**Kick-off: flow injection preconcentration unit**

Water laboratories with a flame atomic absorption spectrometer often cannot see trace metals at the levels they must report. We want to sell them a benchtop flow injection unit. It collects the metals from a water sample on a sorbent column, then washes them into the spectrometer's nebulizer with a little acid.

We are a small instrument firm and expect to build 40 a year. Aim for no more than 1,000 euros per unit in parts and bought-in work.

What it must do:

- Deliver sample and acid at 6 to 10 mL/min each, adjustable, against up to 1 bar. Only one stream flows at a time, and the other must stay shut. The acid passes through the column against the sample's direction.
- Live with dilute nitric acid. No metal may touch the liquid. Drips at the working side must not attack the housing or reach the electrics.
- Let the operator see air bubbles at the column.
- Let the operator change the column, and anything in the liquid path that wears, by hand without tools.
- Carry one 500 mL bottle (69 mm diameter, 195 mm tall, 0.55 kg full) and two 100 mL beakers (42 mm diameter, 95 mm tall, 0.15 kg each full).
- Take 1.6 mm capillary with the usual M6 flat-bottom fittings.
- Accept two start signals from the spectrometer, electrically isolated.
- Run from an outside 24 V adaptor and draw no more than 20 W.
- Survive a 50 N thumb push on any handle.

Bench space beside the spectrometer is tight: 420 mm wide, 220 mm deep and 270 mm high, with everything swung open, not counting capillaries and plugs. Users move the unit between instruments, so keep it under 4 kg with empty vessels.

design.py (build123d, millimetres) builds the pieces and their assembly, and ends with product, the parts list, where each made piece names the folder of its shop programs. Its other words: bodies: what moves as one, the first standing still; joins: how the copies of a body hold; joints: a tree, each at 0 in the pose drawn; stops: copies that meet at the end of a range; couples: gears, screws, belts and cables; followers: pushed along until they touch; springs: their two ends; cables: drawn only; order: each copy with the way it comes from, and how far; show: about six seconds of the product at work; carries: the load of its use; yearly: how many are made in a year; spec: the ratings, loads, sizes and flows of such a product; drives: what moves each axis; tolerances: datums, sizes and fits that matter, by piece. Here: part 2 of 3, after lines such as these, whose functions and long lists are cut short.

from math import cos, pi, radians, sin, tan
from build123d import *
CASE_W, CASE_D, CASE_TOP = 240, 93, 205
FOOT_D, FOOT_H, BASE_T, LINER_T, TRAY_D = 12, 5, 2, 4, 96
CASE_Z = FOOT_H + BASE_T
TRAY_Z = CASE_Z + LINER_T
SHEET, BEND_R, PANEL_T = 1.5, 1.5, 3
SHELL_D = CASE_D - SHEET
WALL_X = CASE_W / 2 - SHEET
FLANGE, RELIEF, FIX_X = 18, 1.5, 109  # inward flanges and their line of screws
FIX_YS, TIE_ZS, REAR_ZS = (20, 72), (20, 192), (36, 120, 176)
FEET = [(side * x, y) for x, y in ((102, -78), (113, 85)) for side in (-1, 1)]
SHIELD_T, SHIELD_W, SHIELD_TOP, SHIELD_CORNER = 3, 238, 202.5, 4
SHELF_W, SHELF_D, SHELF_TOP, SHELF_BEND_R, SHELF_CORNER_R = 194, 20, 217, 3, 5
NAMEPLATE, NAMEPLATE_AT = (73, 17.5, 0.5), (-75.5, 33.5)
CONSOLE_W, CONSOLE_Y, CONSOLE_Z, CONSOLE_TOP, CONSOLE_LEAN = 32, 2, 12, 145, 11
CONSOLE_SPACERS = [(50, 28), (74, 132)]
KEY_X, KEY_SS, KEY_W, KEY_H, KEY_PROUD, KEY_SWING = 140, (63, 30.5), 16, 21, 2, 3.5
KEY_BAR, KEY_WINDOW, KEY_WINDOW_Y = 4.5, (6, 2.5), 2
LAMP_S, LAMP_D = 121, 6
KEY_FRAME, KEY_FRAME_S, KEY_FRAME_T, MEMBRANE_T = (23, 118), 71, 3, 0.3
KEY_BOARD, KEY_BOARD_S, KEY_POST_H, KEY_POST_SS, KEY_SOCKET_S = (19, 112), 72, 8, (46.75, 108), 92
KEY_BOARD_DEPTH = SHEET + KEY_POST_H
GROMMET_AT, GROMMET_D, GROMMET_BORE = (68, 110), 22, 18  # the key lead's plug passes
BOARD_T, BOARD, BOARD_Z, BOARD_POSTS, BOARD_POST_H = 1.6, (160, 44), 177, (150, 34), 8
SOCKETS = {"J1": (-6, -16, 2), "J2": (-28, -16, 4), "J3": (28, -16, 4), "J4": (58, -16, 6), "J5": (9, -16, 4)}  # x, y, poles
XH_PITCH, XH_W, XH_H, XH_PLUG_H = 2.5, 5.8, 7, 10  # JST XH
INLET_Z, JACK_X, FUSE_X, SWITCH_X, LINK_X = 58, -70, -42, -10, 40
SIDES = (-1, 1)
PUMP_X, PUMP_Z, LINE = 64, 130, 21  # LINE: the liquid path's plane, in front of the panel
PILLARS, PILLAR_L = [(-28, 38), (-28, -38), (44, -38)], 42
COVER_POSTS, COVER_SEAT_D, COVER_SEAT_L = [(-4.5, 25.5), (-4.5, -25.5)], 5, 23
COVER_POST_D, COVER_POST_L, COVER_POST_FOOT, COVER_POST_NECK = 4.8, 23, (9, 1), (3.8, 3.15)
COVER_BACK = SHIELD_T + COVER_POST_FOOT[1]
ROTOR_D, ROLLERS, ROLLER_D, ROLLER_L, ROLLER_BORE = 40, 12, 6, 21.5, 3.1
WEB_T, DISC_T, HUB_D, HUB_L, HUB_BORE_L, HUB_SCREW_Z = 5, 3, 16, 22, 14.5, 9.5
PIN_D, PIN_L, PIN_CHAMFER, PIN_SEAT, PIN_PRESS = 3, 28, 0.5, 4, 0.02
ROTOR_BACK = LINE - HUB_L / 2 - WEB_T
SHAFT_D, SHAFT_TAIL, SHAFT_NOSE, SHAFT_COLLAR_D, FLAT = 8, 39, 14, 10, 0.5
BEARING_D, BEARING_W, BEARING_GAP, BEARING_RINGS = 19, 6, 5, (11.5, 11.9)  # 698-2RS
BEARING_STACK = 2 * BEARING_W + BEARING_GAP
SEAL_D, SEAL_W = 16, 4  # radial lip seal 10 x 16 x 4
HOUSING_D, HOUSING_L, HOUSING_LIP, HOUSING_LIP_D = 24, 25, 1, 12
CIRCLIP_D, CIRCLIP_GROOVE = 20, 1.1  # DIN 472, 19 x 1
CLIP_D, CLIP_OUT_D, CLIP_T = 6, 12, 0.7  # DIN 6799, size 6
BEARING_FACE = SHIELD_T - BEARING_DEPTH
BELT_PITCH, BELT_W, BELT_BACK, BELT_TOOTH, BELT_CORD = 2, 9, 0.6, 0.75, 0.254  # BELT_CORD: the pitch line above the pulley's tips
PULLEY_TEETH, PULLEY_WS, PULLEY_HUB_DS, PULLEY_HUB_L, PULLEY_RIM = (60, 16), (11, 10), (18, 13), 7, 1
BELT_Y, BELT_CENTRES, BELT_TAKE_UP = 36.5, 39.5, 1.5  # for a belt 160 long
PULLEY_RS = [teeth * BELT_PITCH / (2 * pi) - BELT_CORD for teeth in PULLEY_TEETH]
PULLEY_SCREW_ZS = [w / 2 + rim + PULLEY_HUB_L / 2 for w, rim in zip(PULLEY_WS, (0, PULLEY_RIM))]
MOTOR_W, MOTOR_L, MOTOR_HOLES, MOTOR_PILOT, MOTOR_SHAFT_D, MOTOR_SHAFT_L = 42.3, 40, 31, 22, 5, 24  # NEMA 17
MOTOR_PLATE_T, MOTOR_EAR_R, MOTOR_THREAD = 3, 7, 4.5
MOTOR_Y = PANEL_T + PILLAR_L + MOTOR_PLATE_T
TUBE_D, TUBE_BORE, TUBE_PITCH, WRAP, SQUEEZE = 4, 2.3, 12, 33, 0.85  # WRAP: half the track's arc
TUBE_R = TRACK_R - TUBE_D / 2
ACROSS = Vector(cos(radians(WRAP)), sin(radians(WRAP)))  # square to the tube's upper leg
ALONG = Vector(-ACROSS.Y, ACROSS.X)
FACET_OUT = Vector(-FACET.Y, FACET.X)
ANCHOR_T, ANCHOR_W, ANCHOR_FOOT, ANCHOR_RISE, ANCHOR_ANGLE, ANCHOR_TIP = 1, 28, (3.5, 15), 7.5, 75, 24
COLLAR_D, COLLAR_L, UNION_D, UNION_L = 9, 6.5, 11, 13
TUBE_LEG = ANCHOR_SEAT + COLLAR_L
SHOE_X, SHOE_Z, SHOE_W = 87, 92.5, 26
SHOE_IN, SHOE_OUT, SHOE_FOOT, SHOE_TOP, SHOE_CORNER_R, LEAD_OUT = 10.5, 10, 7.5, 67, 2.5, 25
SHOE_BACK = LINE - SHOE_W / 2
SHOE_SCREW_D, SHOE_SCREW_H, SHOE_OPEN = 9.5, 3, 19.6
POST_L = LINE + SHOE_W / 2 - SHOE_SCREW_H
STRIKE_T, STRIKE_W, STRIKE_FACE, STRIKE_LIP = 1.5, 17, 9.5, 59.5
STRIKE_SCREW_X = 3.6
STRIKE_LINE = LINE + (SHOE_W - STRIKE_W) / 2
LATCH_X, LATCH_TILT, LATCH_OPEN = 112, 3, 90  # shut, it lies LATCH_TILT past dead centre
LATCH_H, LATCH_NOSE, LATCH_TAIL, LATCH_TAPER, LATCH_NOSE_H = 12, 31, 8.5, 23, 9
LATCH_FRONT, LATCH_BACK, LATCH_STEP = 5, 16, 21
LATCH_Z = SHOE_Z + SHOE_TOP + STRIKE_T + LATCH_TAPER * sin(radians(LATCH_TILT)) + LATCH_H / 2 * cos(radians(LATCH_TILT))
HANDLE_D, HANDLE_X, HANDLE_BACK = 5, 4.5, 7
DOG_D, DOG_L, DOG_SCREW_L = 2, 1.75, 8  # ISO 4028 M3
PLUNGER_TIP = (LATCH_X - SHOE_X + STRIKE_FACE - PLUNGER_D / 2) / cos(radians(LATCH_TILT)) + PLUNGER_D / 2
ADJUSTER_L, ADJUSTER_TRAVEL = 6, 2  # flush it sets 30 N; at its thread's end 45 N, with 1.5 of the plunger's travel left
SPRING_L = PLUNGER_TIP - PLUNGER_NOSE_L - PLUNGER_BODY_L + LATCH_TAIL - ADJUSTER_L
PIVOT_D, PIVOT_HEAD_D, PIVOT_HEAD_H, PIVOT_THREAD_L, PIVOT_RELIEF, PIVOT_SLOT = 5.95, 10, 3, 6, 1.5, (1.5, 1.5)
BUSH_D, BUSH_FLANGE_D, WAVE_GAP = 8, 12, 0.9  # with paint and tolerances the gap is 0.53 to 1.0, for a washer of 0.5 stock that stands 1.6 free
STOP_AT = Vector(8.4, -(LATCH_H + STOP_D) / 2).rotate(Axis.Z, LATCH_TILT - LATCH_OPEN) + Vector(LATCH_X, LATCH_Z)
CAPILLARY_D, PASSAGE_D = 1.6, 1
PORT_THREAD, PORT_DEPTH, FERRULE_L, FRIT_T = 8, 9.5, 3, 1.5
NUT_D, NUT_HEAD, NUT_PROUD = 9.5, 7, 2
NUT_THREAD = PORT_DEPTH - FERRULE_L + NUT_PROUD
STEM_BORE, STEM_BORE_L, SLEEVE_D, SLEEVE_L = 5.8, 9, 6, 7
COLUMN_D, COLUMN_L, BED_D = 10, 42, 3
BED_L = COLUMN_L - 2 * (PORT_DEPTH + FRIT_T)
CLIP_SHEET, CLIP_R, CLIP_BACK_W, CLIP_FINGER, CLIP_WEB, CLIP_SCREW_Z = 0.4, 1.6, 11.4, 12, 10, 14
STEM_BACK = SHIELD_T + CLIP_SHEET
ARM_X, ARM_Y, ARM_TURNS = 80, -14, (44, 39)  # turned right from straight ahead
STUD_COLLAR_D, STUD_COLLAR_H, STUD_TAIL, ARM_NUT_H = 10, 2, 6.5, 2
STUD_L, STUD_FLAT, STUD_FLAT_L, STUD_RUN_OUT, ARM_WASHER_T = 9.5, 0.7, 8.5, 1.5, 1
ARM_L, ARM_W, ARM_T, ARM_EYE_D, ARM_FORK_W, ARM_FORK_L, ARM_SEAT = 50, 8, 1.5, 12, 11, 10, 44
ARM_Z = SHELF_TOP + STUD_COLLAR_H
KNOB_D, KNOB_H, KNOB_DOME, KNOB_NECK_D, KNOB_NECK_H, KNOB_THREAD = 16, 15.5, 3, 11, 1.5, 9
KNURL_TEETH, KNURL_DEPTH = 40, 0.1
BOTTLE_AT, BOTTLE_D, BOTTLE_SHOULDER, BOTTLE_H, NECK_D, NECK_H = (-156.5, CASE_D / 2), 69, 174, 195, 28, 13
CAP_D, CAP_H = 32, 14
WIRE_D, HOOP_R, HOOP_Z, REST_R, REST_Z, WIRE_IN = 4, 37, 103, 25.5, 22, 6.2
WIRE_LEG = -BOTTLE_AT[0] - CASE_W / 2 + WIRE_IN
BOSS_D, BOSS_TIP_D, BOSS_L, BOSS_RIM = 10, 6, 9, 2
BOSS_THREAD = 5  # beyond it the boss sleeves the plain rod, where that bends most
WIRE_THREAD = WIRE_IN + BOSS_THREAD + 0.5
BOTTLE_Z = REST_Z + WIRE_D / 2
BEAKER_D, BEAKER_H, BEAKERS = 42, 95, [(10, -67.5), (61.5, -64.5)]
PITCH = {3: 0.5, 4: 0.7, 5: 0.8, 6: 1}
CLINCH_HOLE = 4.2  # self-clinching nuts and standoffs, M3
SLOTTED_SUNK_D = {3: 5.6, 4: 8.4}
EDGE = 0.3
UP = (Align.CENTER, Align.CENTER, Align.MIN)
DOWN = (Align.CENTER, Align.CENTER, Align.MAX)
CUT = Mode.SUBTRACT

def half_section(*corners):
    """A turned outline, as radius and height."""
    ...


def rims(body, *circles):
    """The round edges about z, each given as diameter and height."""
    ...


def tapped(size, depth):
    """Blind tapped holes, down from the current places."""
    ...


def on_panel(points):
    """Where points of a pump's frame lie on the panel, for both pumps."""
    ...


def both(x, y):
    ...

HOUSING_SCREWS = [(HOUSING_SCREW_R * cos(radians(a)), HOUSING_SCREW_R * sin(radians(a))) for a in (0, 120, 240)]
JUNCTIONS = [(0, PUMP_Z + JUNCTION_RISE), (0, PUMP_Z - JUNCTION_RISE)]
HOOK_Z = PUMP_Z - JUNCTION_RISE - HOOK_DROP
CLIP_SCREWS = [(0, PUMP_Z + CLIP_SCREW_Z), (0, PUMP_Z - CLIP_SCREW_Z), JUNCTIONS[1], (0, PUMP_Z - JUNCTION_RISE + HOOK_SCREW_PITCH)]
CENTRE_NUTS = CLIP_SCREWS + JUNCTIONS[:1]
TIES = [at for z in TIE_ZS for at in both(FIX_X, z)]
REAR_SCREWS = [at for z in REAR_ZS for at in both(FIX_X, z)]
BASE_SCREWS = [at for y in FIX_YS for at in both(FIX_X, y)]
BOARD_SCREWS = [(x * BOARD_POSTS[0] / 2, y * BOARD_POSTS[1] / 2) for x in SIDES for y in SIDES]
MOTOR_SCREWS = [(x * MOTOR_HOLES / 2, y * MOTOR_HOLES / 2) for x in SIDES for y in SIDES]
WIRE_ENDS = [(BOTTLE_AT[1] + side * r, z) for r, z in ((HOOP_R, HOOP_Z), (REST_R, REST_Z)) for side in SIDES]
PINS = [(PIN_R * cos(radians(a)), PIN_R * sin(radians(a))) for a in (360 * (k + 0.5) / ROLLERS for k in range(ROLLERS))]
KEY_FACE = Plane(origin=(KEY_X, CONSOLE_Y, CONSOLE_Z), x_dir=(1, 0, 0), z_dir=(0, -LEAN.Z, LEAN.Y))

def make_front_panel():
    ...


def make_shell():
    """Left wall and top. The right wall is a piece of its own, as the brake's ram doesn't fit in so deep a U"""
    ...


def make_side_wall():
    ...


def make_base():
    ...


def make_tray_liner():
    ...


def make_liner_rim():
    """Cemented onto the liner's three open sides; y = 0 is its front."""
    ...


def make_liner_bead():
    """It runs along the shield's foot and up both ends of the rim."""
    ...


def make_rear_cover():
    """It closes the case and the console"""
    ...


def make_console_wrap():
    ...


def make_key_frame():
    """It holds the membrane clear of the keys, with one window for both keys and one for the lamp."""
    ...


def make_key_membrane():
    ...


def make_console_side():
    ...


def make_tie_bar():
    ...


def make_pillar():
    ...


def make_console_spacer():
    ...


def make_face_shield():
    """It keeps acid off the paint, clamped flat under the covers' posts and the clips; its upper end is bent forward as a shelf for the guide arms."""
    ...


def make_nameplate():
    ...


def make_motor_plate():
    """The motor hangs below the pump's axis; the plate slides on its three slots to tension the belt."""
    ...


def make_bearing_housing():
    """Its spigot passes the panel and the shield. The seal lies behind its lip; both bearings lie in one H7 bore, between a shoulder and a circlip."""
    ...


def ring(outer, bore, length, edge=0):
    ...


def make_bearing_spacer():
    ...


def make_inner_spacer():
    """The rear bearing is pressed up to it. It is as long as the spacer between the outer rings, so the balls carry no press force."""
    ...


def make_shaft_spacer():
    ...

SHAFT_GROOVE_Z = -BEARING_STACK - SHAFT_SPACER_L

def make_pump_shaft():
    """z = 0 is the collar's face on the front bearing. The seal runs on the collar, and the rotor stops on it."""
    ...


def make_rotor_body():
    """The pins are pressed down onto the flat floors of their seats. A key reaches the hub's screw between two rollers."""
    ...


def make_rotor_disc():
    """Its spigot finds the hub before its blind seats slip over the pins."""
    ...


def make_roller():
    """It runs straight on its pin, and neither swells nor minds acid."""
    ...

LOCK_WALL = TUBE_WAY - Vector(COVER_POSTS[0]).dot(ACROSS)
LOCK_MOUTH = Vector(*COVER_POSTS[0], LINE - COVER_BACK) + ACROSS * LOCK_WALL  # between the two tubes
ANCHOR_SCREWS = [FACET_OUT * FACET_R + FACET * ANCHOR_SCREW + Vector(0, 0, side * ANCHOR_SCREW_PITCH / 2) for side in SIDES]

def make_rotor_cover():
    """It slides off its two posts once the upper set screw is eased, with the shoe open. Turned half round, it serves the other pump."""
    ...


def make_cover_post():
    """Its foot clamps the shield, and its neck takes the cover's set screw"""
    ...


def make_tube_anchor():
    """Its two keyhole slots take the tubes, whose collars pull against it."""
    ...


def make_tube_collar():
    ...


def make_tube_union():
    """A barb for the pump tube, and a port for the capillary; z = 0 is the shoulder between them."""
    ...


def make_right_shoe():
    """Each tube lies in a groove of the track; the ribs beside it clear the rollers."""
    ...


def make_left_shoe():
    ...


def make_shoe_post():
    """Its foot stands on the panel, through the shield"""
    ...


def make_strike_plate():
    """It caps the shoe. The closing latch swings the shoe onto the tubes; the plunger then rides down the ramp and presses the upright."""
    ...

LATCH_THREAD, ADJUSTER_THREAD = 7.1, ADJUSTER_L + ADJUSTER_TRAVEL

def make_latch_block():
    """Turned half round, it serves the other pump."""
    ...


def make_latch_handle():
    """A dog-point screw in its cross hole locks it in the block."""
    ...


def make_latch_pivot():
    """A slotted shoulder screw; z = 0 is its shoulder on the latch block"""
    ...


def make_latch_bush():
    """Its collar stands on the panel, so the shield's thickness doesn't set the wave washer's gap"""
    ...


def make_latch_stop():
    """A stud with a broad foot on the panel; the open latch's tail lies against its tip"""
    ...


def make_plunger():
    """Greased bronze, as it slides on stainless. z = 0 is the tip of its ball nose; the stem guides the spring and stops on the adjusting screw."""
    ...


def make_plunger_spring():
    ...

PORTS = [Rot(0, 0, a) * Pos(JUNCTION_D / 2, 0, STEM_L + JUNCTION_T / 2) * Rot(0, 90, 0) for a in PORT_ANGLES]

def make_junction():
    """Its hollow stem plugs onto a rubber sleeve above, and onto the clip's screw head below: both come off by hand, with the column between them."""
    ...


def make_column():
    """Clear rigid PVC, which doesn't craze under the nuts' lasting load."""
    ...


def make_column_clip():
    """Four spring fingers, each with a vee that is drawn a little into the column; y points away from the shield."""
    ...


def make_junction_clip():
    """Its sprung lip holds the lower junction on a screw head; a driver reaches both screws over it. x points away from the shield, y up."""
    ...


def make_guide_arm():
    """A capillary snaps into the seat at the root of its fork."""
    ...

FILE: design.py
def make_arm_stud():
    """z = 0 is the top of its collar, where the arm lies; its flat keys the washer."""
    tail = -STUD_COLLAR_H - STUD_TAIL
    with BuildPart() as stud:
        Cylinder(4 / 2, STUD_L, align=UP)
        Cylinder(4 / 2, -tail, align=DOWN)
        Cylinder(STUD_COLLAR_D / 2, STUD_COLLAR_H, align=DOWN)
        chamfer(rims(stud, (4, STUD_L), (4, tail)), 0.5)
        chamfer(rims(stud, (STUD_COLLAR_D, 0), (STUD_COLLAR_D, -STUD_COLLAR_H)), 0.2)
        with Locations((4 / 2, 0, STUD_L)):
            Box(2 * STUD_FLAT, 4, STUD_FLAT_L, align=DOWN, mode=CUT)
    return stud.part


def make_arm_washer():
    """Keyed to the stud, so that neither knob nor arm turns the other."""
    with BuildPart() as washer:
        with BuildSketch():
            Circle(KNOB_NECK_D / 2)
            Circle(4.2 / 2, mode=CUT)
            with Locations((4 / 2 - STUD_FLAT + 0.1, 0)):
                Rectangle(2 * STUD_FLAT, 4, align=(Align.MIN, Align.CENTER))
        extrude(amount=ARM_WASHER_T)
    return washer.part


def make_knob():
    """Domed, with a straight knurl round its rim."""
    rim, r = KNOB_H - KNOB_DOME, KNOB_D / 2
    with BuildPart() as knob:
        with BuildSketch(Plane.XZ):
            with BuildLine():
                Polyline((0, KNOB_H), (0, 0), (KNOB_NECK_D / 2, 0), (KNOB_NECK_D / 2, KNOB_NECK_H), (r - 1, KNOB_NECK_H), (r, KNOB_NECK_H + 1), (r, rim))
                TangentArc((0, KNOB_H), (r, rim), tangent=(1, 0))
            make_face()
        revolve()
        with PolarLocations(r, KNURL_TEETH, start_angle=180 / KNURL_TEETH):
            Box(2 * KNURL_DEPTH, pi * r / KNURL_TEETH, KNOB_H, align=UP, mode=CUT)
        with Locations(Rot(180, 0, 0)):
            tapped(4, KNOB_THREAD)
    return knob.part


def wire_loop(radius):
    """A U of rod round the bottle's axis, threaded M4 at both ends."""
    with BuildPart() as loop:
        with BuildLine():
            Line((WIRE_LEG, radius), (0, radius))
            CenterArc((0, 0), radius, 90, 180)
            Line((0, -radius), (WIRE_LEG, -radius))
        with BuildSketch(Plane.YZ.offset(WIRE_LEG)):
            with Locations((radius, 0)):
                Circle(WIRE_D / 2)
        sweep()
        chamfer(loop.faces().filter_by(GeomType.PLANE).edges(), 0.5)
    return loop.part


def make_bottle_hoop():
    return wire_loop(HOOP_R)


def make_bottle_rest():
    return wire_loop(REST_R)


def make_holder_boss():
    with BuildPart() as boss:
        revolve(half_section((0, 0), (BOSS_D / 2, 0), (BOSS_D / 2, BOSS_RIM), (BOSS_TIP_D / 2, BOSS_L), (0, BOSS_L)))
        with Locations((0, 0, BOSS_L)):
            CounterBoreHole(WIRE_D / 2, (WIRE_D + 0.1) / 2, BOSS_L - BOSS_THREAD)
    return boss.part


# ---------------------------------------------------------------- boards


def bare_board(size, holes):
    with BuildPart() as board:
        with BuildSketch():
            RectangleRounded(*size, 2)
            with Locations(*holes):
                Circle(3.2 / 2, mode=CUT)
        extrude(amount=BOARD_T)
    return board.part


KEY_BOARD_SCREWS = [(0, s - KEY_BOARD_S) for s in KEY_POST_SS]


def make_main_board():
    return bare_board(BOARD, BOARD_SCREWS)


def make_key_board():
    return bare_board(KEY_BOARD, KEY_BOARD_SCREWS)


# ---------------------------------------------------------------- bought parts


def shank(size, length):
    with BuildPart() as part:
        Cylinder(size / 2, length, align=DOWN)
        chamfer(rims(part, (size, -length)), 0.12 * size)
    return part.part


def hex_socket(across_flats, top, depth):
    with BuildSketch(Plane.XY.offset(top)) as socket:
        RegularPolygon(across_flats / 2, 6, major_radius=False)
    extrude(socket.sketch, amount=-depth, mode=CUT)


def make_pan_screw(size, length):
    d, high = {3: (5.6, 2.4), 4: (8, 3.1)}[size]
    with BuildPart() as screw:
        Cylinder(d / 2, high, align=UP)
        fillet(rims(screw, (d, high)), 0.55 * high)
        add(shank(size, length))
        with Locations(Pos(0, 0, high), Pos(0, 0, high) * Rot(0, 0, 90)):
            Box(0.55 * d, 0.2 * size, 0.6 * high, align=DOWN, mode=CUT)
    return screw.part


def make_cap_screw(size, length):
    d, key = {3: (5.5, 2.5), 4: (7, 3), 5: (8.5, 4)}[size]
    with BuildPart() as screw:
        Cylinder(d / 2, size, align=UP)
        chamfer(rims(screw, (d, size)), size / 10)
        add(shank(size, length))
        hex_socket(key, size, 0.55 * size)
    return screw.part


def make_sunk_screw(length):
    with BuildPart() as screw:
        Cone(3 / 2, 6.72 / 2, 1.86, align=DOWN)
        add(shank(3, length))
        hex_socket(2, 0, 1.3)
    return screw.part


def make_slotted_sunk_screw(size, length):
    d = SLOTTED_SUNK_D[size]
    with BuildPart() as screw:
        Cone(size / 2, d / 2, (d - size) / 2, align=DOWN)
        add(shank(size, length))
        Box(d, 0.3 * size, 0.25 * size, align=DOWN, mode=CUT)
    return screw.part


def make_shoe_screw():
    with BuildPart() as screw:
        Cylinder(SHOE_SCREW_D / 2, SHOE_SCREW_H, align=UP)
        fillet(rims(screw, (SHOE_SCREW_D, SHOE_SCREW_H)), 1)
        add(shank(5, 8))
        with Locations((0, 0, SHOE_SCREW_H)):
            Box(SHOE_SCREW_D, 1.2, 1.3, align=DOWN, mode=CUT)
    return screw.part


def make_set_screw(size, length):
    with BuildPart() as screw:
        add(shank(size, length))
        hex_socket(size / 2, 0, 0.39 * length)
    return screw.part


def make_dog_screw():
    with BuildPart() as screw:
        Cylinder(3 / 2, DOG_SCREW_L - DOG_L, align=DOWN)
        Cylinder(DOG_D / 2, DOG_SCREW_L, align=DOWN)
        hex_socket(1.5, 0, 2)
    return screw.part


def make_adjuster():
    with BuildPart() as screw:
        add(shank(6, ADJUSTER_L))
        Box(1, 6, 1.8, align=DOWN, mode=CUT)
    return screw.part


def make_nut(size, across_flats, high):
    with BuildPart() as nut:
        with BuildSketch():
            RegularPolygon(across_flats / 2, 6, major_radius=False)
            Circle(size / 2, mode=CUT)
        extrude(amount=high)
    return nut.part


def make_clinch_nut():
    with BuildPart() as nut:
        Cylinder(6.3 / 2, 1.5, align=UP)
        Cylinder(CLINCH_HOLE / 2, 0.9, align=DOWN)
        Hole(3 / 2)
    return nut.part


def make_stud(size, length):
    with BuildPart() as stud:
        Cylinder(size / 2, length, align=UP)
        chamfer(rims(stud, (size, length)), 0.12 * size)
    return stud.part


def make_weld_standoff():
    with BuildPart() as standoff:
        Cylinder(5 / 2, KEY_POST_H, align=UP)
        Cylinder(6.5 / 2, 0.8, align=UP)
        with Locations((0, 0, KEY_POST_H)):
            Cylinder(3 / 2, 5, align=DOWN, mode=CUT)
    return standoff.part


def make_roller_pin():
    with BuildPart() as pin:
        Cylinder(PIN_D / 2, PIN_L, align=UP)
        chamfer(pin.edges().filter_by(GeomType.CIRCLE), PIN_CHAMFER)
    return pin.part


def make_e_clip():
    with BuildPart() as clip:
        with BuildSketch():
            Circle(CLIP_OUT_D / 2)
            Circle(CLIP_D / 2, mode=CUT)
            Rectangle(CLIP_OUT_D, 5.1, align=(Align.MIN, Align.CENTER), mode=CUT)
        extrude(amount=CLIP_T)
    return clip.part


def make_circlip():
    with BuildPart() as clip:
        with BuildSketch():
            Circle(CIRCLIP_D / 2)
            with Locations((0.4, 0)):
                Circle(8.2, mode=CUT)
            with Locations((7.4, 2.9), (7.4, -2.9)):
                Circle(1.9)
                Circle(0.75, mode=CUT)
            Rectangle(CIRCLIP_D, 2.6, align=(Align.MIN, Align.CENTER), mode=CUT)
        extrude(amount=1)
    return clip.part


def make_foot():
    with BuildPart() as foot:
        Cone(FOOT_D / 2 - 0.95, FOOT_D / 2, FOOT_H, align=DOWN)
    return foot.part


MOTOR_SOCKET = (MOTOR_W / 2 + 6, 0, 5 - MOTOR_L)


def make_motor_stator():
    with BuildPart() as motor:
        Box(MOTOR_W, MOTOR_W, MOTOR_L, align=DOWN)
        chamfer(motor.edges().filter_by(Axis.Z), 4)
        Cylinder(MOTOR_PILOT / 2, 2, align=UP)
        with Locations(MOTOR_SOCKET):
            Box(6, 16, 7, align=(Align.MAX, Align.CENTER, Align.CENTER))  # socket, with its plug
        with Locations((0, 0, -7)):
            Cylinder(22.4 / 2, MOTOR_L - 14, align=DOWN, mode=CUT)
        Hole((MOTOR_SHAFT_D + 0.1) / 2)
        with Locations(*MOTOR_SCREWS):
            Cylinder(3 / 2, MOTOR_THREAD, align=DOWN, mode=CUT)
    return motor.part


def make_motor_rotor():
    with BuildPart() as rotor:
        with Locations((0, 0, MOTOR_SHAFT_L)):
            Cylinder(MOTOR_SHAFT_D / 2, MOTOR_SHAFT_L + MOTOR_L - 1, align=DOWN)
        with Locations((0, 0, -7.1)):
            Cylinder(22 / 2, MOTOR_L - 14.2, align=DOWN)
        with Locations((MOTOR_SHAFT_D / 2, 0, MOTOR_SHAFT_L)):
            Box(2 * FLAT, MOTOR_SHAFT_D, 15, align=DOWN, mode=CUT)
    return rotor.part


def timing_pulley(k, bore, screw):
    """The pump's pulley (k = 0) or the motor's flanged one; z = 0 is the middle of the belt."""
    radius, width, hub = PULLEY_RS[k], PULLEY_WS[k], PULLEY_HUB_DS[k]
    with BuildPart() as pulley:
        with BuildSketch():
            Circle(radius)
            with PolarLocations(radius - BELT_TOOTH + 0.55, PULLEY_TEETH[k]):
                Circle(0.55, mode=CUT)
        extrude(amount=width / 2, both=True)
        with Locations((0, 0, width / 2)):
            Cylinder(hub / 2, PULLEY_HUB_L + k * PULLEY_RIM, align=UP)
        if k:
            with Locations((0, 0, -width / 2)):
                Cylinder(hub / 2, PULLEY_RIM, align=DOWN)
        Hole(bore / 2)
        with Locations(Pos(0, 0, PULLEY_SCREW_ZS[k]) * Rot(0, 90, 0)):
            Cylinder(screw / 2, hub, align=UP, mode=CUT)
    return pulley.part


def make_pump_pulley():
    return timing_pulley(0, SHAFT_D, 4)


def make_motor_pulley():
    return timing_pulley(1, MOTOR_SHAFT_D, 3)


def make_belt():
    """Only its back is drawn, lying on the pulleys' tips"""
    lean = (PULLEY_RS[0] - PULLEY_RS[1]) / BELT_CENTRES
    with BuildPart() as belt:
        with BuildSketch():
            for grow, mode in ((BELT_BACK, Mode.ADD), (0, CUT)):
                big, small = (r + grow for r in PULLEY_RS)
                side = Vector((1 - lean**2) ** 0.5, -lean)
                a, b = side * big, side * small + Vector(0, -BELT_CENTRES)
                with BuildLine():
                    ThreePointArc(a, (0, big), (-a.X, a.Y))
                    Line((-a.X, a.Y), (-b.X, b.Y))
                    ThreePointArc((-b.X, b.Y), (0, -BELT_CENTRES - small), b)
                    Line(b, a)
                make_face(mode=mode)
        extrude(amount=BELT_W / 2, both=True)
    return belt.part


def make_shaft_seal():
    """Its lip faces the rotor, and is drawn a little into the shaft's collar."""
    outer, lip = SEAL_D / 2 + 0.05, SHAFT_COLLAR_D / 2 - 0.15
    with BuildPart() as seal:
        revolve(half_section((outer, 0), (outer, -SEAL_W), (lip + 0.6, -SEAL_W), (lip, -1.2), (lip + 0.5, -0.5), (lip + 1.3, -0.5), (lip + 1.3, 1 - SEAL_W), (outer - 1, 1 - SEAL_W), (outer - 1, 0)))
    return seal.part


def make_pump_tube():
    """Drawn round and at its stretched length; the rollers pinch it flat, and the barbs widen its ends"""
    top = ACROSS * TUBE_R
    end = top + ALONG * TUBE_LEG
    with BuildPart() as tube:
        with BuildLine():
            Line(end, top)
            ThreePointArc(top, (TUBE_R, 0), (top.X, -top.Y))
            Line((top.X, -top.Y), (end.X, -end.Y))
        with BuildSketch(Plane(end, z_dir=ALONG)):
            Circle(TUBE_D / 2)
            Circle(TUBE_BORE / 2, mode=CUT)
        sweep()
    return tube.part


def make_capillary_nut():
    """z = 0 is the port's mouth."""
    with BuildPart() as nut:
        with Locations((0, 0, NUT_PROUD)):
            Cylinder(NUT_D / 2, NUT_HEAD, align=UP)
            chamfer(nut.edges().filter_by(GeomType.CIRCLE), 0.8)
            with PolarLocations(NUT_D / 2 + 0.3, 10):
                Cylinder(0.7, NUT_HEAD, align=UP, mode=CUT)  # finger grip
            Cylinder(6 / 2, NUT_THREAD, align=DOWN)
        Hole(CAPILLARY_D / 2 + 0.1)
    return nut.part


def make_ferrule():
    with BuildPart() as ferrule:
        revolve(half_section((CAPILLARY_D / 2, 0), (2.4, 0), (2.4, 1), (1.6, FERRULE_L), (CAPILLARY_D / 2, FERRULE_L)))
    return ferrule.part


def plug(d, length):
    with BuildPart() as part:
        Cylinder(d / 2, length, align=UP)
    return part.part


def make_bottle():
    def body(wall):
        r, neck = BOTTLE_D / 2 - wall, NECK_D / 2 - 2.5 * wall
        with BuildSketch(Plane.XZ) as section:
            Polygon((0, wall), (r, wall), (r, BOTTLE_SHOULDER - wall), (neck, BOTTLE_H - NECK_H - wall), (neck, BOTTLE_H), (0, BOTTLE_H), align=None)
            fillet(section.vertices().group_by(Axis.X)[-1], 5 - wall)
        return section.sketch

    with BuildPart() as bottle:
        revolve(body(0))
        revolve(body(0.9), mode=CUT)
    return bottle.part


def make_bottle_cap():
    """z = 0 lies on the bottle's lip; it is pierced for the capillary and for air."""
    with BuildPart() as cap:
        with Locations((0, 0, 2)):
            Cylinder(CAP_D / 2, CAP_H, align=DOWN)
        fillet(rims(cap, (CAP_D, 2)), 1.5)
        with PolarLocations(CAP_D / 2 + 0.3, 48):
            Cylinder(0.6, CAP_H, align=DOWN, mode=CUT)  # finger grip
        Cylinder(NECK_D / 2, CAP_H, align=DOWN, mode=CUT)
        Hole(CAPILLARY_D / 2 + 0.3)
    return cap.part


def make_beaker():
    with BuildPart() as beaker:
        Cylinder(BEAKER_D / 2, BEAKER_H, align=UP)
        fillet(rims(beaker, (BEAKER_D, 0)), 4)
        offset(amount=-1.4, openings=beaker.faces().sort_by(Axis.Z)[-1])
        fillet(beaker.edges().group_by(Axis.Z)[-1], 0.6)
    return beaker.part


KEY_TOP, KEY_CAP_T, KEY_HINGE_Y = KEY_BOARD_DEPTH + KEY_PROUD, 4, KEY_H / 2 - KEY_BAR


def make_key_body():
    """z = 0 lies on the key board."""
    with BuildPart() as body:
        Box(KEY_W, KEY_H, KEY_TOP - KEY_CAP_T - 1, align=UP)
        with Locations((0, (KEY_H - KEY_BAR) / 2)):
            Box(KEY_W, KEY_BAR, KEY_TOP, align=UP)
        with Locations((0, KEY_WINDOW_Y)):
            Box(*KEY_WINDOW, KEY_TOP - 0.1, align=UP)
        with Locations((0, KEY_HINGE_Y, KEY_TOP - KEY_CAP_T / 2)):
            Cylinder(1, KEY_W - 4, rotation=(0, 90, 0))
    return body.part


def make_key_cap():
    with BuildPart() as cap:
        with Locations((0, KEY_HINGE_Y - 0.15, KEY_TOP)):
            Box(KEY_W, KEY_H - KEY_BAR - 0.15, KEY_CAP_T, align=(Align.CENTER, Align.MAX, Align.MAX))
        fillet(cap.edges().filter_by(Axis.X).group_by(Axis.Y)[0].sort_by(Axis.Z)[-1], 1)
        with Locations((0, KEY_WINDOW_Y, KEY_TOP)):
            Box(KEY_WINDOW[0] + 0.4, KEY_WINDOW[1] + 0.4, KEY_CAP_T, align=DOWN, mode=CUT)
        with Locations((0, KEY_HINGE_Y, KEY_TOP - KEY_CAP_T / 2)):
            Cylinder(1.05, KEY_W - 3.8, rotation=(0, 90, 0), mode=CUT)
    return cap.part


def make_lamp():
    with BuildPart() as lamp:
        Cylinder(LAMP_D / 2, KEY_TOP, align=UP)
        fillet(rims(lamp, (LAMP_D, KEY_TOP)), 1.5)
    return lamp.part


def make_socket(poles):
    length = (poles + 1) * XH_PITCH
    with BuildPart() as socket:
        Box(length, XH_W, XH_H, align=UP)
        with Locations((0, 0, XH_H)):
            Box(length - 1.6, XH_W - 1.6, XH_H - 2, align=DOWN, mode=CUT)
            with Locations((0, XH_W / 2)):
                Box(1.5, 2, XH_H - 2, align=DOWN, mode=CUT)  # keyway
    return socket.part


def make_plug(poles):
    with BuildPart() as housing:
        with Locations((0, 0, XH_PLUG_H)):
            Box((poles + 1) * XH_PITCH - 1.56, XH_W - 1.56, XH_PLUG_H - 2, align=DOWN)  # a friction fit
            with Locations((0, XH_W / 2 - 0.8)):
                Box(1.4, 1.4, XH_PLUG_H - 2, align=DOWN)  # key
    return housing.part


def make_jack():
    with BuildPart() as jack:
        Cylinder(10 / 2, 2, align=UP)
        Cylinder(8 / 2, 8, align=DOWN)
        Cylinder(6.5 / 2, 13, align=DOWN)
        with Locations((0, 0, 2)):
            Cylinder(5.6 / 2, 10, align=DOWN, mode=CUT)
            Cylinder(2 / 2, 10, align=DOWN)
    return jack.part


def make_switch():
    with BuildPart() as switch:
        Box(21, 15, 2, align=UP)
        Box(19, 12.7, 11, align=DOWN)
        with Locations((-3.5, 0, -11), (3.5, 0, -11)):
            Box(0.8, 4.8, 6.1, align=DOWN)
        with BuildSketch(Plane.XZ):
            Polygon((-8.3, 2), (8.3, 2), (8.3, 5), (0, 3.1), (-8.3, 3.1), align=None)
        extrude(amount=5, both=True)
    return switch.part


FUSE_L, LINK_L = 30, 14


def make_fuse_holder():
    with BuildPart() as holder:
        Cylinder(15 / 2, 2, align=UP)
        Cylinder(11 / 2, 7, align=UP)
        Cylinder(12 / 2, 10, align=DOWN)
        Cylinder(10 / 2, FUSE_L, align=DOWN)
        with Locations((0, 0, 7)):
            Box(11, 1.2, 1.5, align=DOWN, mode=CUT)
    return holder.part


def make_link_socket():
    with BuildPart() as socket:
        Cylinder(15 / 2, 1.5, align=UP)
        Cylinder(12 / 2, 6, align=UP)
        Cylinder(12 / 2, 9, align=DOWN)
        Cylinder(8 / 2, LINK_L, align=DOWN)
        with Locations((0, 0, 6)):
            Cylinder(9.5 / 2, 7, align=DOWN, mode=CUT)
            with PolarLocations(2.4, 4):
                Cylinder(0.5, 7, align=DOWN)
    return socket.part


def make_grommet():
    with BuildPart() as grommet:
        Cylinder(GROMMET_D / 2, SHEET)
        with Locations((0, 0, SHEET), (0, 0, -SHEET)):
            Cylinder(GROMMET_D / 2 + 1.5, SHEET)
        Hole(GROMMET_BORE / 2)
    return grommet.part


# ---------------------------------------------------------------- places


def front(x, z, out=0, turn=0):
    """A place whose z points out of the front panel, so far in front of it."""
    return Pos(x, -out, z) * Rot(90, 0, 0) * Rot(0, 0, turn)


def rear(x, z, y):
    """A place whose z points to the rear."""
    return Pos(x, y, z) * Rot(-90, 0, 0)


def lift(z):
    return Pos(0, 0, z)


FLIP, ALONG_X, AGAINST_X = Rot(180, 0, 0), Rot(0, 90, 0), Rot(0, -90, 0)
pumps = [front(side * PUMP_X, PUMP_Z, turn=90 - 90 * side) for side in SIDES]
rotors = [p * lift(ROTOR_BACK) for p in pumps]
motors = [Pos(0, 0, -BELT_CENTRES) * p * lift(-MOTOR_Y) for p in pumps]
pulleys = [[p * lift(-BELT_Y) for p in pumps], [m * lift(MOTOR_Y - BELT_Y) for m in motors]]
cover_locks = [front(side * PUMP_X, PUMP_Z, COVER_BACK) * Plane((side * LOCK_MOUTH.X, LOCK_MOUTH.Y, LOCK_MOUTH.Z), z_dir=(side * ACROSS.X, ACROSS.Y, 0)).location for side in SIDES]
bearings = [p * lift(BEARING_FACE - z) for p in pumps for z in (BEARING_W, BEARING_STACK)]
pins = [r * Pos(x, y) for r in rotors for x, y in PINS]
anchors = [p * lift(LINE) * end for p in pumps for end in (Pos(), FLIP)]
tubes = [p * lift(LINE + row * TUBE_PITCH / 2) for p in pumps for row in (1, -1)]
unions = [t * end * Plane(ACROSS * TUBE_R + ALONG * TUBE_LEG, z_dir=ALONG).location for t in tubes for end in (Pos(), FLIP)]
strikes = [front(side * SHOE_X, SHOE_Z, STRIKE_LINE) * Rot(0, 90 - 90 * side, 0) for side in SIDES]
latches = [front(side * LATCH_X, LATCH_Z, LINE, 90 - 90 * side + side * LATCH_TILT) for side in SIDES]
handles = [at * Rot(0, 0, 90 - 90 * side) * Pos(side * HANDLE_X, -LATCH_H / 2, -HANDLE_BACK) * Rot(-90, 0, 0) for at, side in zip(latches, SIDES)]
plungers = [at * Pos(-PLUNGER_TIP, 0) * AGAINST_X for at in latches]
adjusters = [at * Pos(LATCH_TAIL, 0) * ALONG_X for at in latches]
junctions = [front(x, z, STEM_BACK, turn) for (x, z), turn in zip(JUNCTIONS, (0, 180))]
column = Pos(0, -LINE, PUMP_Z)
column_ends = [column * end * lift(COLUMN_L / 2) for end in (Pos(), FLIP)]
mouths = [u * lift(UNION_L) for u in unions] + [j * p for j in junctions for p in PORTS] + column_ends
arms = [Pos(x, y, ARM_Z) * Rot(0, 0, turn - 90) for (x, y), turn in zip(both(ARM_X, ARM_Y), ARM_TURNS)]
studs = [Pos(x, y, ARM_Z) * Rot(0, 0, 90) for x, y in both(ARM_X, ARM_Y)]
wire_ends = [Pos(-CASE_W / 2, y, z) for y, z in WIRE_ENDS]
spacers = [Pos(CASE_W / 2, y, z) * ALONG_X for y, z in CONSOLE_SPACERS]
key_board = KEY_FACE.location * Pos(0, KEY_BOARD_S, -KEY_BOARD_DEPTH - BOARD_T)
keys = [KEY_FACE.location * Pos(0, s, -KEY_BOARD_DEPTH) for s in KEY_SS]
main_board = front(0, BOARD_Z, BOARD_POST_H - CASE_D)
sockets = {poles: [main_board * Pos(x, y, BOARD_T) for x, y, n in SOCKETS.values() if n == poles] for poles in (2, 4, 6)}
sockets[6].append(key_board * Pos(0, KEY_SOCKET_S - KEY_BOARD_S) * FLIP)
jack, fuse, switch, link = (rear(x, INLET_Z, CASE_D) for x in (JACK_X, FUSE_X, SWITCH_X, LINK_X))


def copies(shape, places):
    return [place * shape for place in places]


if __name__ == "__main__":
    assembly = Compound(children=[
        Location((0, 0, FOOT_H)) * make_base(),  # Base-1
        Location() * make_shell(),  # Shell-1
        Location() * make_side_wall(),  # Side wall-1
        front(0, 0) * make_front_panel(),  # Front panel-1
        front(0, 0, -CASE_D) * make_rear_cover(),  # Rear cover-1
        Location() * make_face_shield(),  # Face shield-1
        Location((0, -TRAY_D / 2, CASE_Z)) * make_tray_liner(),  # Tray liner-1
        Location((0, -TRAY_D, TRAY_Z)) * make_liner_rim(),  # Liner rim-1
        front(0, TRAY_Z, SHIELD_T) * make_liner_bead(),  # Liner bead-1
        front(*NAMEPLATE_AT, SHIELD_T) * make_nameplate(),  # Nameplate-1
        *copies(make_foot(), [Pos(x, y, FOOT_H) for x, y in FEET]),  # Foot
        *copies(make_tie_bar(), [rear(x, z, PANEL_T) for x, z in TIES]),  # Tie bar
        *copies(make_stud(4, 10), [rear(x, z, 0) for x, z in TIES] + [at * lift(CONSOLE_W) * FLIP for at in spacers]),  # Flush stud
        *copies(make_pan_screw(4, 8), [rear(x, z, SHELL_D) for x, z in TIES] + [at * FLIP * lift(SHEET) for at in spacers]),  # Case screw
        *copies(make_stud(3, 8), [Pos(FIX_X, y, CASE_TOP) * FLIP for y in FIX_YS]),  # Top stud
        *copies(make_nut(3, 5.5, 2.4), [Pos(FIX_X, y, CASE_TOP - 2 * SHEET) * FLIP for y in FIX_YS]),  # Nut M3
        *copies(make_clinch_nut(), [Pos(x, y, CASE_Z + SHEET) for x, y in BASE_SCREWS] + [front(x, z, SHEET - SHELL_D) for x, z in REAR_SCREWS] + [rear(x, z, PANEL_T) for x, z in CENTRE_NUTS]),  # Clinch nut
        *copies(make_pan_screw(3, 6), [Pos(x, y, FOOT_H) * FLIP for x, y in BASE_SCREWS] + [rear(x, z, CASE_D) for x, z in REAR_SCREWS]),  # Cover screw
        Location() * make_console_wrap(),  # Console wrap-1
        Plane.YZ.offset(CASE_W / 2 + CONSOLE_W - SHEET).location * make_console_side(),  # Console side-1
        *copies(make_console_spacer(), spacers),  # Console spacer
        *copies(make_weld_standoff(), [KEY_FACE.location * Pos(0, s, -SHEET) * FLIP for s in KEY_POST_SS]),  # Weld standoff
        key_board * make_key_board(),  # Key board-1
        *copies(make_key_body(), keys),  # Key body

        *copies(make_key_cap(), keys),  # Key cap
        KEY_FACE.location * Pos(0, LAMP_S, -KEY_BOARD_DEPTH) * make_lamp(),  # Power lamp-1
        KEY_FACE.location * Pos(0, KEY_FRAME_S, 0) * make_key_frame(),  # Key frame-1
        KEY_FACE.location * Pos(0, KEY_FRAME_S, KEY_FRAME_T) * make_key_membrane(),  # Key membrane-1
        Pos(WALL_X + SHEET / 2, *GROMMET_AT) * ALONG_X * make_grommet(),  # Grommet-1
        *copies(ring(CLINCH_HOLE, 3, BOARD_POST_H), [front(x, BOARD_Z + y, -CASE_D) for x, y in BOARD_SCREWS]),  # Standoff
        main_board * make_main_board(),  # Main board-1
        *copies(make_pan_screw(3, 6), [main_board * Pos(x, y, BOARD_T) for x, y in BOARD_SCREWS] + [key_board * Pos(x, y) * FLIP for x, y in KEY_BOARD_SCREWS]),  # Board screw
        *copies(make_socket(2), sockets[2]),  # Supply header
        *copies(make_plug(2), sockets[2]),  # Supply plug
        *copies(make_socket(4), sockets[4]),  # Four-pole header
        *copies(make_plug(4), sockets[4]),  # Four-pole plug
        *copies(make_socket(6), sockets[6]),  # Key header
        *copies(make_plug(6), sockets[6]),  # Key plug
        jack * make_jack(),  # Supply jack-1
        jack * FLIP * lift(SHEET) * make_nut(8, 13, 4),  # Jack nut-1
        fuse * make_fuse_holder(),  # Fuse holder-1
        switch * make_switch(),  # Power switch-1
        link * make_link_socket(),  # Link socket-1
        *copies(make_nut(12, 15, 3), [at * FLIP * lift(SHEET) for at in (fuse, link)]),  # Panel nut
        *copies(make_pillar(), [rear(x, z, PANEL_T) for x, z in on_panel(PILLARS)]),  # Pillar
        *copies(make_slotted_sunk_screw(4, 12), [front(x, z, 0, 25 + 50 * k) for k, (x, z) in enumerate(on_panel(PILLARS))]),  # Panel screw
        *copies(make_motor_plate(), [front(side * PUMP_X, PUMP_Z, MOTOR_PLATE_T / 2 - MOTOR_Y) * Rot(0, 90 - 90 * side, 0) for side in SIDES]),  # Motor plate
        *copies(make_cap_screw(4, 10), [rear(x, z, MOTOR_Y) for x, z in on_panel(PILLARS)]),  # Plate screw
        *copies(make_motor_stator(), motors),  # Motor stator
        *copies(make_motor_rotor(), motors),  # Motor rotor
        *copies(make_cap_screw(3, 6), [m * Pos(x, y, MOTOR_PLATE_T) for m in motors for x, y in MOTOR_SCREWS]),  # Motor screw
        *copies(make_pump_pulley(), pulleys[0]),  # Pump pulley
        *copies(make_set_screw(4, 5), [p * Pos(SHAFT_D / 2 - FLAT + 5, 0, PULLEY_SCREW_ZS[0]) * ALONG_X for p in pulleys[0]]),  # Pump pulley screw
        *copies(make_motor_pulley(), pulleys[1]),  # Motor pulley
        *copies(make_set_screw(3, 4), [p * Pos(MOTOR_SHAFT_D / 2 - FLAT + 4, 0, PULLEY_SCREW_ZS[1]) * ALONG_X for p in pulleys[1]]),  # Motor pulley screw
        *copies(make_belt(), [front(x, z, -BELT_Y) for x, z in both(PUMP_X, PUMP_Z)]),  # Belt
        *copies(make_bearing_housing(), [p * lift(SHIELD_T) for p in pumps]),  # Bearing housing
        *copies(make_sunk_screw(8), [p * Pos(x, y) for p in pumps for x, y in HOUSING_SCREWS]),  # Housing screw
        *copies(make_shaft_seal(), [p * lift(SHIELD_T - HOUSING_LIP) for p in pumps]),  # Shaft seal
        *copies(ring(BEARING_D, BEARING_RINGS[1], BEARING_W, EDGE), bearings),  # Bearing outer ring
        *copies(ring(BEARING_RINGS[0], SHAFT_D, BEARING_W), bearings),  # Bearing inner ring
        *copies(make_bearing_spacer(), [p * lift(BEARING_FACE - BEARING_W - BEARING_GAP) for p in pumps]),  # Bearing spacer
        *copies(make_inner_spacer(), [p * lift(BEARING_FACE - BEARING_W - BEARING_GAP) for p in pumps]),  # Inner spacer
        *copies(make_circlip(), [p * lift(BEARING_FACE - BEARING_STACK) * FLIP for p in pumps]),  # Circlip
        *copies(make_pump_shaft(), [p * lift(BEARING_FACE) for p in pumps]),  # Pump shaft
        *copies(make_shaft_spacer(), [p * lift(BEARING_FACE + SHAFT_GROOVE_Z) for p in pumps]),  # Shaft spacer
        *copies(make_e_clip(), [p * lift(BEARING_FACE + SHAFT_GROOVE_Z - CLIP_T) for p in pumps]),  # E-clip
        *copies(make_rotor_body(), rotors),  # Rotor body
        *copies(make_set_screw(4, 5), [r * Pos(SHAFT_D / 2 - FLAT + 5, 0, HUB_SCREW_Z) * ALONG_X for r in rotors]),  # Hub screw
        *copies(make_roller_pin(), [p * lift(WEB_T - PIN_SEAT) for p in pins]),  # Roller pin
        *copies(make_roller(), [p * lift(WEB_T + (HUB_L - ROLLER_L) / 2) for p in pins]),  # Roller
        *copies(make_rotor_disc(), [r * lift(WEB_T + HUB_L) for r in rotors]),  # Rotor disc
        *copies(make_sunk_screw(12), [r * lift(WEB_T + HUB_L + DISC_T) for r in rotors]),  # Disc screw
        *copies(make_cover_post(), [front(x, z, SHIELD_T) for x, z in on_panel(COVER_POSTS)]),  # Cover post
        *copies(make_cap_screw(3, 12), [rear(x, z, PANEL_T) for x, z in on_panel(COVER_POSTS)]),  # Head screw
        *copies(make_rotor_cover(), [p * lift(COVER_BACK) for p in pumps]),  # Rotor cover
        *copies(make_set_screw(3, 5), [at * lift(COVER_POST_NECK[0] / 2 + 5 - LOCK_WALL) for at in cover_locks]),  # Lock screw
        *copies(make_tube_anchor(), anchors),  # Tube anchor
        *copies(make_pan_screw(3, 8), [a * Plane(p + FACET_OUT * ANCHOR_T, z_dir=FACET_OUT).location for a in anchors for p in ANCHOR_SCREWS]),  # Anchor screw
        *copies(make_pump_tube(), tubes),  # Pump tube
        *copies(make_tube_collar(), [u * lift(-COLLAR_L) for u in unions]),  # Tube collar
        *copies(make_tube_union(), unions),  # Tube union
        *copies(make_shoe_post(), [front(x, z) for x, z in both(SHOE_X, SHOE_Z)]),  # Shoe post
        *copies(make_cap_screw(5, 10), [rear(x, z, PANEL_T) for x, z in both(SHOE_X, SHOE_Z)]),  # Post screw
        front(-SHOE_X, SHOE_Z, SHOE_BACK) * make_left_shoe(),  # Left shoe-1
        front(SHOE_X, SHOE_Z, SHOE_BACK) * make_right_shoe(),  # Right shoe-1
        *copies(make_shoe_screw(), [front(x, z, POST_L, turn) for (x, z), turn in zip(both(SHOE_X, SHOE_Z), (62, 130))]),  # Shoe screw
        *copies(make_strike_plate(), strikes),  # Strike plate
        *copies(make_slotted_sunk_screw(3, 8), [s * Pos(x, y) * Rot(-90, 0, 0) for s in strikes for x, y in both(STRIKE_SCREW_X, SHOE_TOP + STRIKE_T)]),  # Strike screw
        *copies(make_latch_bush(), [front(x, z) for x, z in both(LATCH_X, LATCH_Z)]),  # Latch bush
        *copies(make_latch_stop(), [front(x, z) for x, z in both(STOP_AT.X, STOP_AT.Y)]),  # Latch stop
        *copies(make_nut(4, 7, 3.2), [rear(x, z, PANEL_T) for x, z in both(STOP_AT.X, STOP_AT.Y)]),  # Stop nut
        *copies(make_latch_block(), latches),  # Latch block
        *copies(make_latch_handle(), handles),  # Latch handle
        *copies(make_dog_screw(), [at * Pos(HANDLE_X, 0, DOG_L - DOG_SCREW_L - HANDLE_BACK - HANDLE_D / 2) * FLIP for at in latches]),  # Handle screw
        *copies(make_latch_pivot(), [at * lift(-LATCH_BACK) * FLIP for at in latches]),  # Latch pivot
        *copies(ring(12, 6.4, 0.5), [rear(x, z, PANEL_T + (WAVE_GAP - 0.5) / 2) for x, z in both(LATCH_X, LATCH_Z)]),  # Wave washer
        *copies(make_plunger(), plungers),  # Plunger
        *copies(make_plunger_spring(), [at * lift(-ADJUSTER_L - SPRING_L) for at in adjusters]),  # Plunger spring
        *copies(make_adjuster(), adjusters),  # Adjusting screw
        *copies(make_junction(), junctions),  # Junction
        front(*JUNCTIONS[0], SHIELD_T) * ring(SLEEVE_D, 3, SLEEVE_L),  # Junction sleeve-1
        front(*JUNCTIONS[0], SHIELD_T + SLEEVE_L) * make_pan_screw(3, 16),  # Junction screw-1
        Pos(0, -SHIELD_T, HOOK_Z) * Rot(0, 0, -90) * Rot(90, 0, 0) * make_junction_clip(),  # Junction clip-1
        Pos(0, -SHIELD_T, PUMP_Z) * Rot(0, 0, 180) * make_column_clip(),  # Column clip-1
        *copies(make_pan_screw(3, 10), [front(x, z, SHIELD_T + CLIP_SHEET) for x, z in CLIP_SCREWS]),  # Clip screw
        column * make_column(),  # Column-1
        column * lift(-BED_L / 2) * plug(BED_D, BED_L),  # Sorbent bed-1
        *copies(plug(4.9, FRIT_T), [end * lift(-PORT_DEPTH - FRIT_T) for end in column_ends]),  # Frit
        *copies(make_ferrule(), [m * lift(-PORT_DEPTH) for m in mouths]),  # Ferrule
        *copies(make_capillary_nut(), mouths),  # Capillary nut
        *copies(make_arm_stud(), studs),  # Arm stud
        *copies(make_nut(4, 7, ARM_NUT_H), [Pos(x, y, SHELF_TOP - SHIELD_T) * FLIP for x, y in both(ARM_X, ARM_Y)]),  # Arm nut
        *copies(make_guide_arm(), arms),  # Guide arm
        *copies(make_arm_washer(), [s * lift(ARM_T) for s in studs]),  # Arm washer
        *copies(make_knob(), [a * lift(ARM_T + ARM_WASHER_T) for a in arms]),  # Knob
        Pos(*BOTTLE_AT, HOOP_Z) * make_bottle_hoop(),  # Bottle hoop-1
        Pos(*BOTTLE_AT, REST_Z) * make_bottle_rest(),  # Bottle rest-1
        *copies(make_holder_boss(), [at * AGAINST_X for at in wire_ends]),  # Holder boss
        *copies(ring(9, 4.3, 0.8), [at * ALONG_X * lift(SHEET) for at in wire_ends]),  # Holder washer
        *copies(make_nut(4, 7, 3.2), [at * ALONG_X * lift(SHEET + 0.8) for at in wire_ends]),  # Holder nut
        Pos(*BOTTLE_AT, BOTTLE_Z) * make_bottle(),  # Bottle-1
        Pos(*BOTTLE_AT, BOTTLE_Z + BOTTLE_H) * make_bottle_cap(),  # Bottle cap-1
        *copies(make_beaker(), [Pos(x, y, TRAY_Z) for x, y in BEAKERS]),  # Beaker
    ])


# ---------------------------------------------------------------- product

ALU_SHEET, ALU, STAINLESS, STAINLESS_BAR = "aluminium 5052-H32", "aluminium 6061-T6", "stainless steel 304", "stainless steel 303"
SPRING_STRIP = "stainless spring steel 301"
GREY, PALE, BRIGHT = "#bfc5c5 paint", "#d6deeb paint", "stainless steel"


def made(name, material, finish, **more):
    return {name: {"folder": name.lower().replace(" ", "_"), "material": material, "finish": finish, **more}}


def bought(name, sold_as, **more):
    return {name: {"bought": sold_as, **more}}


def thread(male, d, start, end, pitch=None):
    start, end = [p if isinstance(p, tuple) else (0, 0, p) for p in (start, end)]
    return {"male": male, "d": d, "pitch": pitch or PITCH[d], "from": start, "to": end}


def wire_threads(radius):
    return [thread(True, 4, (WIRE_LEG, y, 0), (WIRE_LEG - WIRE_THREAD, y, 0)) for y in (radius, -radius)]


pieces = {
    **made("Base", ALU_SHEET, GREY),
    **made("Shell", ALU_SHEET, GREY),
    **made("Side wall", ALU_SHEET, GREY),
    **made("Front panel", ALU_SHEET, PALE),
    **made("Rear cover", ALU_SHEET, GREY),
    **made("Console wrap", ALU_SHEET, PALE),
    **made("Console side", ALU_SHEET, PALE),
    **made("Key frame", "PVC", "clear"),
    **made("Face shield", "acrylic", "clear"),
    **made("Tray liner", "acrylic", "clear"),
    **made("Liner rim", "acrylic", "clear"),
    **made("Nameplate", ALU_SHEET, "black paint"),
    **made("Tie bar", ALU, "aluminium"),
    **made("Console spacer", ALU, "aluminium"),
    **made("Pillar", ALU, "aluminium"),
    **made("Motor plate", ALU_SHEET, "aluminium"),
    **made("Bearing housing", ALU, "aluminium"),
    **made("Bearing spacer", ALU, "aluminium"),
    **made("Inner spacer", STAINLESS_BAR, BRIGHT),
    **made("Pump shaft", STAINLESS_BAR, BRIGHT),
    **made("Shaft spacer", STAINLESS_BAR, BRIGHT),
    **made("Rotor body", STAINLESS_BAR, BRIGHT),
    **made("Rotor disc", STAINLESS_BAR, BRIGHT),
    **made("Roller", "PTFE", "dark grey plastic"),
    **made("Cover post", STAINLESS_BAR, BRIGHT),
    **made("Rotor cover", "PVC", "#e7ecf2 plastic"),
    **made("Tube anchor", STAINLESS, BRIGHT),
    **made("Tube collar", "PVC", "#7fb6d4 plastic"),
    **made("Tube union", "PVC", "#2b2d33 plastic"),
    **made("Shoe post", STAINLESS_BAR, BRIGHT),
    **made("Left shoe", "PVC", "#f0eedf plastic"),
    **made("Right shoe", "PVC", "#f0eedf plastic"),
    **made("Strike plate", STAINLESS, BRIGHT),
    **made("Latch bush", "phosphor bronze", "bronze"),
    **made("Latch block", STAINLESS_BAR, BRIGHT, threads=[thread(False, 4, -LATCH_BACK, LATCH_THREAD - LATCH_BACK)]),
    **made("Latch handle", STAINLESS, BRIGHT),
    **made("Latch stop", STAINLESS_BAR, BRIGHT),
    **made("Latch pivot", STAINLESS_BAR, BRIGHT, threads=[thread(True, 4, -PIVOT_RELIEF, -PIVOT_THREAD_L)]),
    **made("Plunger", "phosphor bronze", "bronze"),
    **made("Plunger spring", STAINLESS, BRIGHT),
    **made("Junction", "acrylic", "clear"),
    **made("Junction clip", SPRING_STRIP, BRIGHT, flexible=True),
    **made("Column clip", SPRING_STRIP, BRIGHT, flexible=True),
    **made("Column", "PVC", "clear"),
    **made("Guide arm", SPRING_STRIP, BRIGHT),
    **made("Arm stud", STAINLESS_BAR, BRIGHT, threads=[thread(True, 4, STUD_L, STUD_RUN_OUT), thread(True, 4, -STUD_COLLAR_H - STUD_TAIL, -STUD_COLLAR_H - STUD_RUN_OUT)]),
    **made("Arm washer", STAINLESS, BRIGHT),
    **made("Knob", STAINLESS_BAR, BRIGHT, threads=[thread(False, 4, 0, KNOB_THREAD)]),
    **made("Bottle hoop", STAINLESS, BRIGHT, threads=wire_threads(HOOP_R)),
    **made("Bottle rest", STAINLESS, BRIGHT, threads=wire_threads(REST_R)),
    **made("Holder boss", STAINLESS_BAR, BRIGHT, threads=[thread(False, 4, 0, BOSS_THREAD)]),
    **made("Main board", "FR4", "green"),
    **made("Key board", "FR4", "green"),
    **bought("Foot", f"FOOT {FOOT_D}x{FOOT_H}"),
    **bought("Flush stud", "STUD M4x10", finish=PALE),
    **bought("Top stud", "STUD M3x8", finish=GREY),
    **bought("Case screw", "ISO7045 M4x8"),
    **bought("Cover screw", "ISO7045 M3x6"),
    **bought("Board screw", "ISO7045 M3x6"),
    **bought("Nut M3", "ISO4032 M3"),
    **bought("Clinch nut", "CLINCH M3"),
    **bought("Standoff", f"STANDOFF M3x{BOARD_POST_H}"),
    **bought("Weld standoff", "tapped weld stud ISO 13918 IT 5 x 8, M3", finish="aluminium", material="aluminium", grams=0.4, threads=[thread(False, 3, KEY_POST_H, KEY_POST_H - 5)]),
    **bought("Key body", "hinged key switch with LED, 24 V 10 mA", finish="black plastic", material="PBT", grams=2),
    **bought("Key cap", "hinged key switch with LED, 24 V 10 mA", finish="#f7c400 plastic", material="ABS", grams=1),
    **bought("Power lamp", "LED 3 mm in a black holder, 2 V 5 mA", finish="black plastic", material="PA6", grams=0.4),
    **bought("Key membrane", f"clear soft PVC film {MEMBRANE_T}, cut {KEY_FRAME[1]} x {KEY_FRAME[0]}", finish="clear", material="PVC", grams=1),
    **bought("Liner bead", "clear hybrid sealant (MS polymer), suited to acrylic", finish="clear", material="rubber", grams=1.7),
    **bought("Grommet", f"open rubber grommet {GROMMET_D} x {GROMMET_BORE}", finish="black rubber", material="rubber", grams=1.1),
    **{name: piece for kind, poles in (("Supply", 2), ("Four-pole", 4), ("Key", 6)) for part, code in (("header", f"B{poles}B-XH-A"), ("plug", f"XHP-{poles}"))
       for name, piece in bought(f"{kind} {part}", f"connector {part} JST {code}, 3 A", finish="white plastic", material="PA6", grams=0.1 * poles).items()},
    **bought("Supply jack", "JACK 5.5x2.1"),
    **bought("Jack nut", "ISO4035 M8x1"),
    **bought("Fuse holder", "panel fuse holder with 5 x 20 fuse, 1.25 A slow", finish="black plastic", material="bakelite", grams=6, threads=[thread(True, 12, 0, -10, 1)]),
    **bought("Power switch", "SWITCH rocker"),
    **bought("Link socket", "panel socket GX12, 4 pins", finish="nickel", material="zinc", grams=6, threads=[thread(True, 12, 0, -9, 1)]),
    **bought("Panel nut", "panel nut M12 x 1", finish="nickel", material="brass", grams=2, threads=[thread(False, 12, 0, 3, 1)]),
    **bought("Panel screw", "slotted countersunk screw ISO 2009 M4 x 12", finish=BRIGHT, material=STAINLESS, grams=1.4, threads=[thread(True, 4, -2.2, -12)]),
    **bought("Plate screw", "ISO4762 M4x10"),
    **bought("Motor stator", "stepper motor NEMA 17, 40 long, 1.2 A, 0.42 N m", finish="blackened steel", material="steel", grams=230, threads=[thread(False, 3, (x, y, 0), (x, y, -MOTOR_THREAD)) for x, y in MOTOR_SCREWS]),
    **bought("Motor rotor", "stepper motor NEMA 17, 40 long, 1.2 A, 0.42 N m", finish="steel", material="steel", grams=60),
    **bought("Motor screw", "ISO4762 M3x6"),
    **bought("Pump pulley", "timing pulley GT2, 60 teeth, bore 8", finish="aluminium", material="aluminium", grams=34, threads=[thread(False, 4, *[(d / 2, 0, PULLEY_SCREW_ZS[0]) for d in (SHAFT_D, PULLEY_HUB_DS[0])])]),
    **bought("Motor pulley", "timing pulley GT2, 16 teeth, bore 5, flanged", finish="aluminium", material="aluminium", grams=4, threads=[thread(False, 3, *[(d / 2, 0, PULLEY_SCREW_ZS[1]) for d in (MOTOR_SHAFT_D, PULLEY_HUB_DS[1])])]),
    **bought("Belt", "timing belt GT2, 160 long, 9 wide", finish="black rubber", material="rubber CR", grams=2),
    **bought("Pump pulley screw", "ISO4026 M4x5"),
    **bought("Motor pulley screw", "ISO4026 M3x4"),
    **bought("Housing screw", "ISO10642 M3x8"),
    **bought("Bearing outer ring", "BEARING 698"),
    **bought("Bearing inner ring", "BEARING 698"),
    **bought("Shaft seal", "radial lip seal 10 x 16 x 4, FKM, stainless spring", finish="#5a3a2a rubber", material="rubber FKM", grams=1),
    **bought("Circlip", "internal circlip DIN 472 19 x 1", finish="blackened steel", material="spring steel", grams=0.7, flexible=True),
    **bought("E-clip", f"DIN6799 {CLIP_D}"),
    **bought("Hub screw", "ISO4026 M4x5", finish=BRIGHT, material=STAINLESS),
    **bought("Roller pin", f"ISO2338 {PIN_D}x{PIN_L}", finish=BRIGHT, material="stainless steel 316"),
    **bought("Disc screw", "ISO10642 M3x12", finish=BRIGHT, material=STAINLESS),
    **bought("Head screw", "ISO4762 M3x12"),
    **bought("Lock screw", "ISO4026 M3x5", finish=BRIGHT, material=STAINLESS),
    **bought("Anchor screw", "ISO7045 M3x8", finish=BRIGHT),
    **bought("Pump tube", f"peristaltic pump tube {TUBE_BORE} x {TUBE_D}, acid-proof TPE, 64 Shore A", finish="#e6d9ae rubber", material="TPE", grams=1, tube=TUBE_D),
    **bought("Post screw", "ISO4762 M5x10"),
    **bought("Shoe screw", "slotted pan head screw ISO 1580 M5 x 8", finish=BRIGHT, material=STAINLESS, grams=2.7, threads=[thread(True, 5, 0, -8)]),
    **bought("Strike screw", "slotted countersunk screw DIN 963 M3 x 8", finish=BRIGHT, material=STAINLESS, grams=0.5, threads=[thread(True, 3, -1.3, -8)]),
    **bought("Stop nut", "ISO4032 M4"),
    **bought("Handle screw", "dog-point set screw ISO 4028 M3 x 8", finish=BRIGHT, material=STAINLESS, grams=0.3, threads=[thread(True, 3, 0, DOG_L - DOG_SCREW_L)]),
    **bought("Wave washer", "DIN137 M6"),  # drawn flat; its waves press across the gap
    **bought("Adjusting screw", "slotted set screw ISO 4766 M6 x 6, with a locking patch", finish="blackened steel", material=STAINLESS, grams=1, threads=[thread(True, 6, 0, -ADJUSTER_L)]),
    **bought("Junction sleeve", f"silicone tube 3 x {SLEEVE_D}, cut {SLEEVE_L} long", finish="white rubber", material="silicone", grams=0.2),
    **bought("Junction screw", "ISO7045 M3x16", finish=BRIGHT),
    **bought("Clip screw", "ISO7045 M3x10", finish=BRIGHT),
    **bought("Sorbent bed", "chelating resin sorbent", finish="white plastic", material="PS", grams=0.1),
    **bought("Frit", "porous polyethylene frit 3 x 1.5 in a PTFE sealing ring 4.9", finish="white plastic", material="HDPE", grams=0.02),
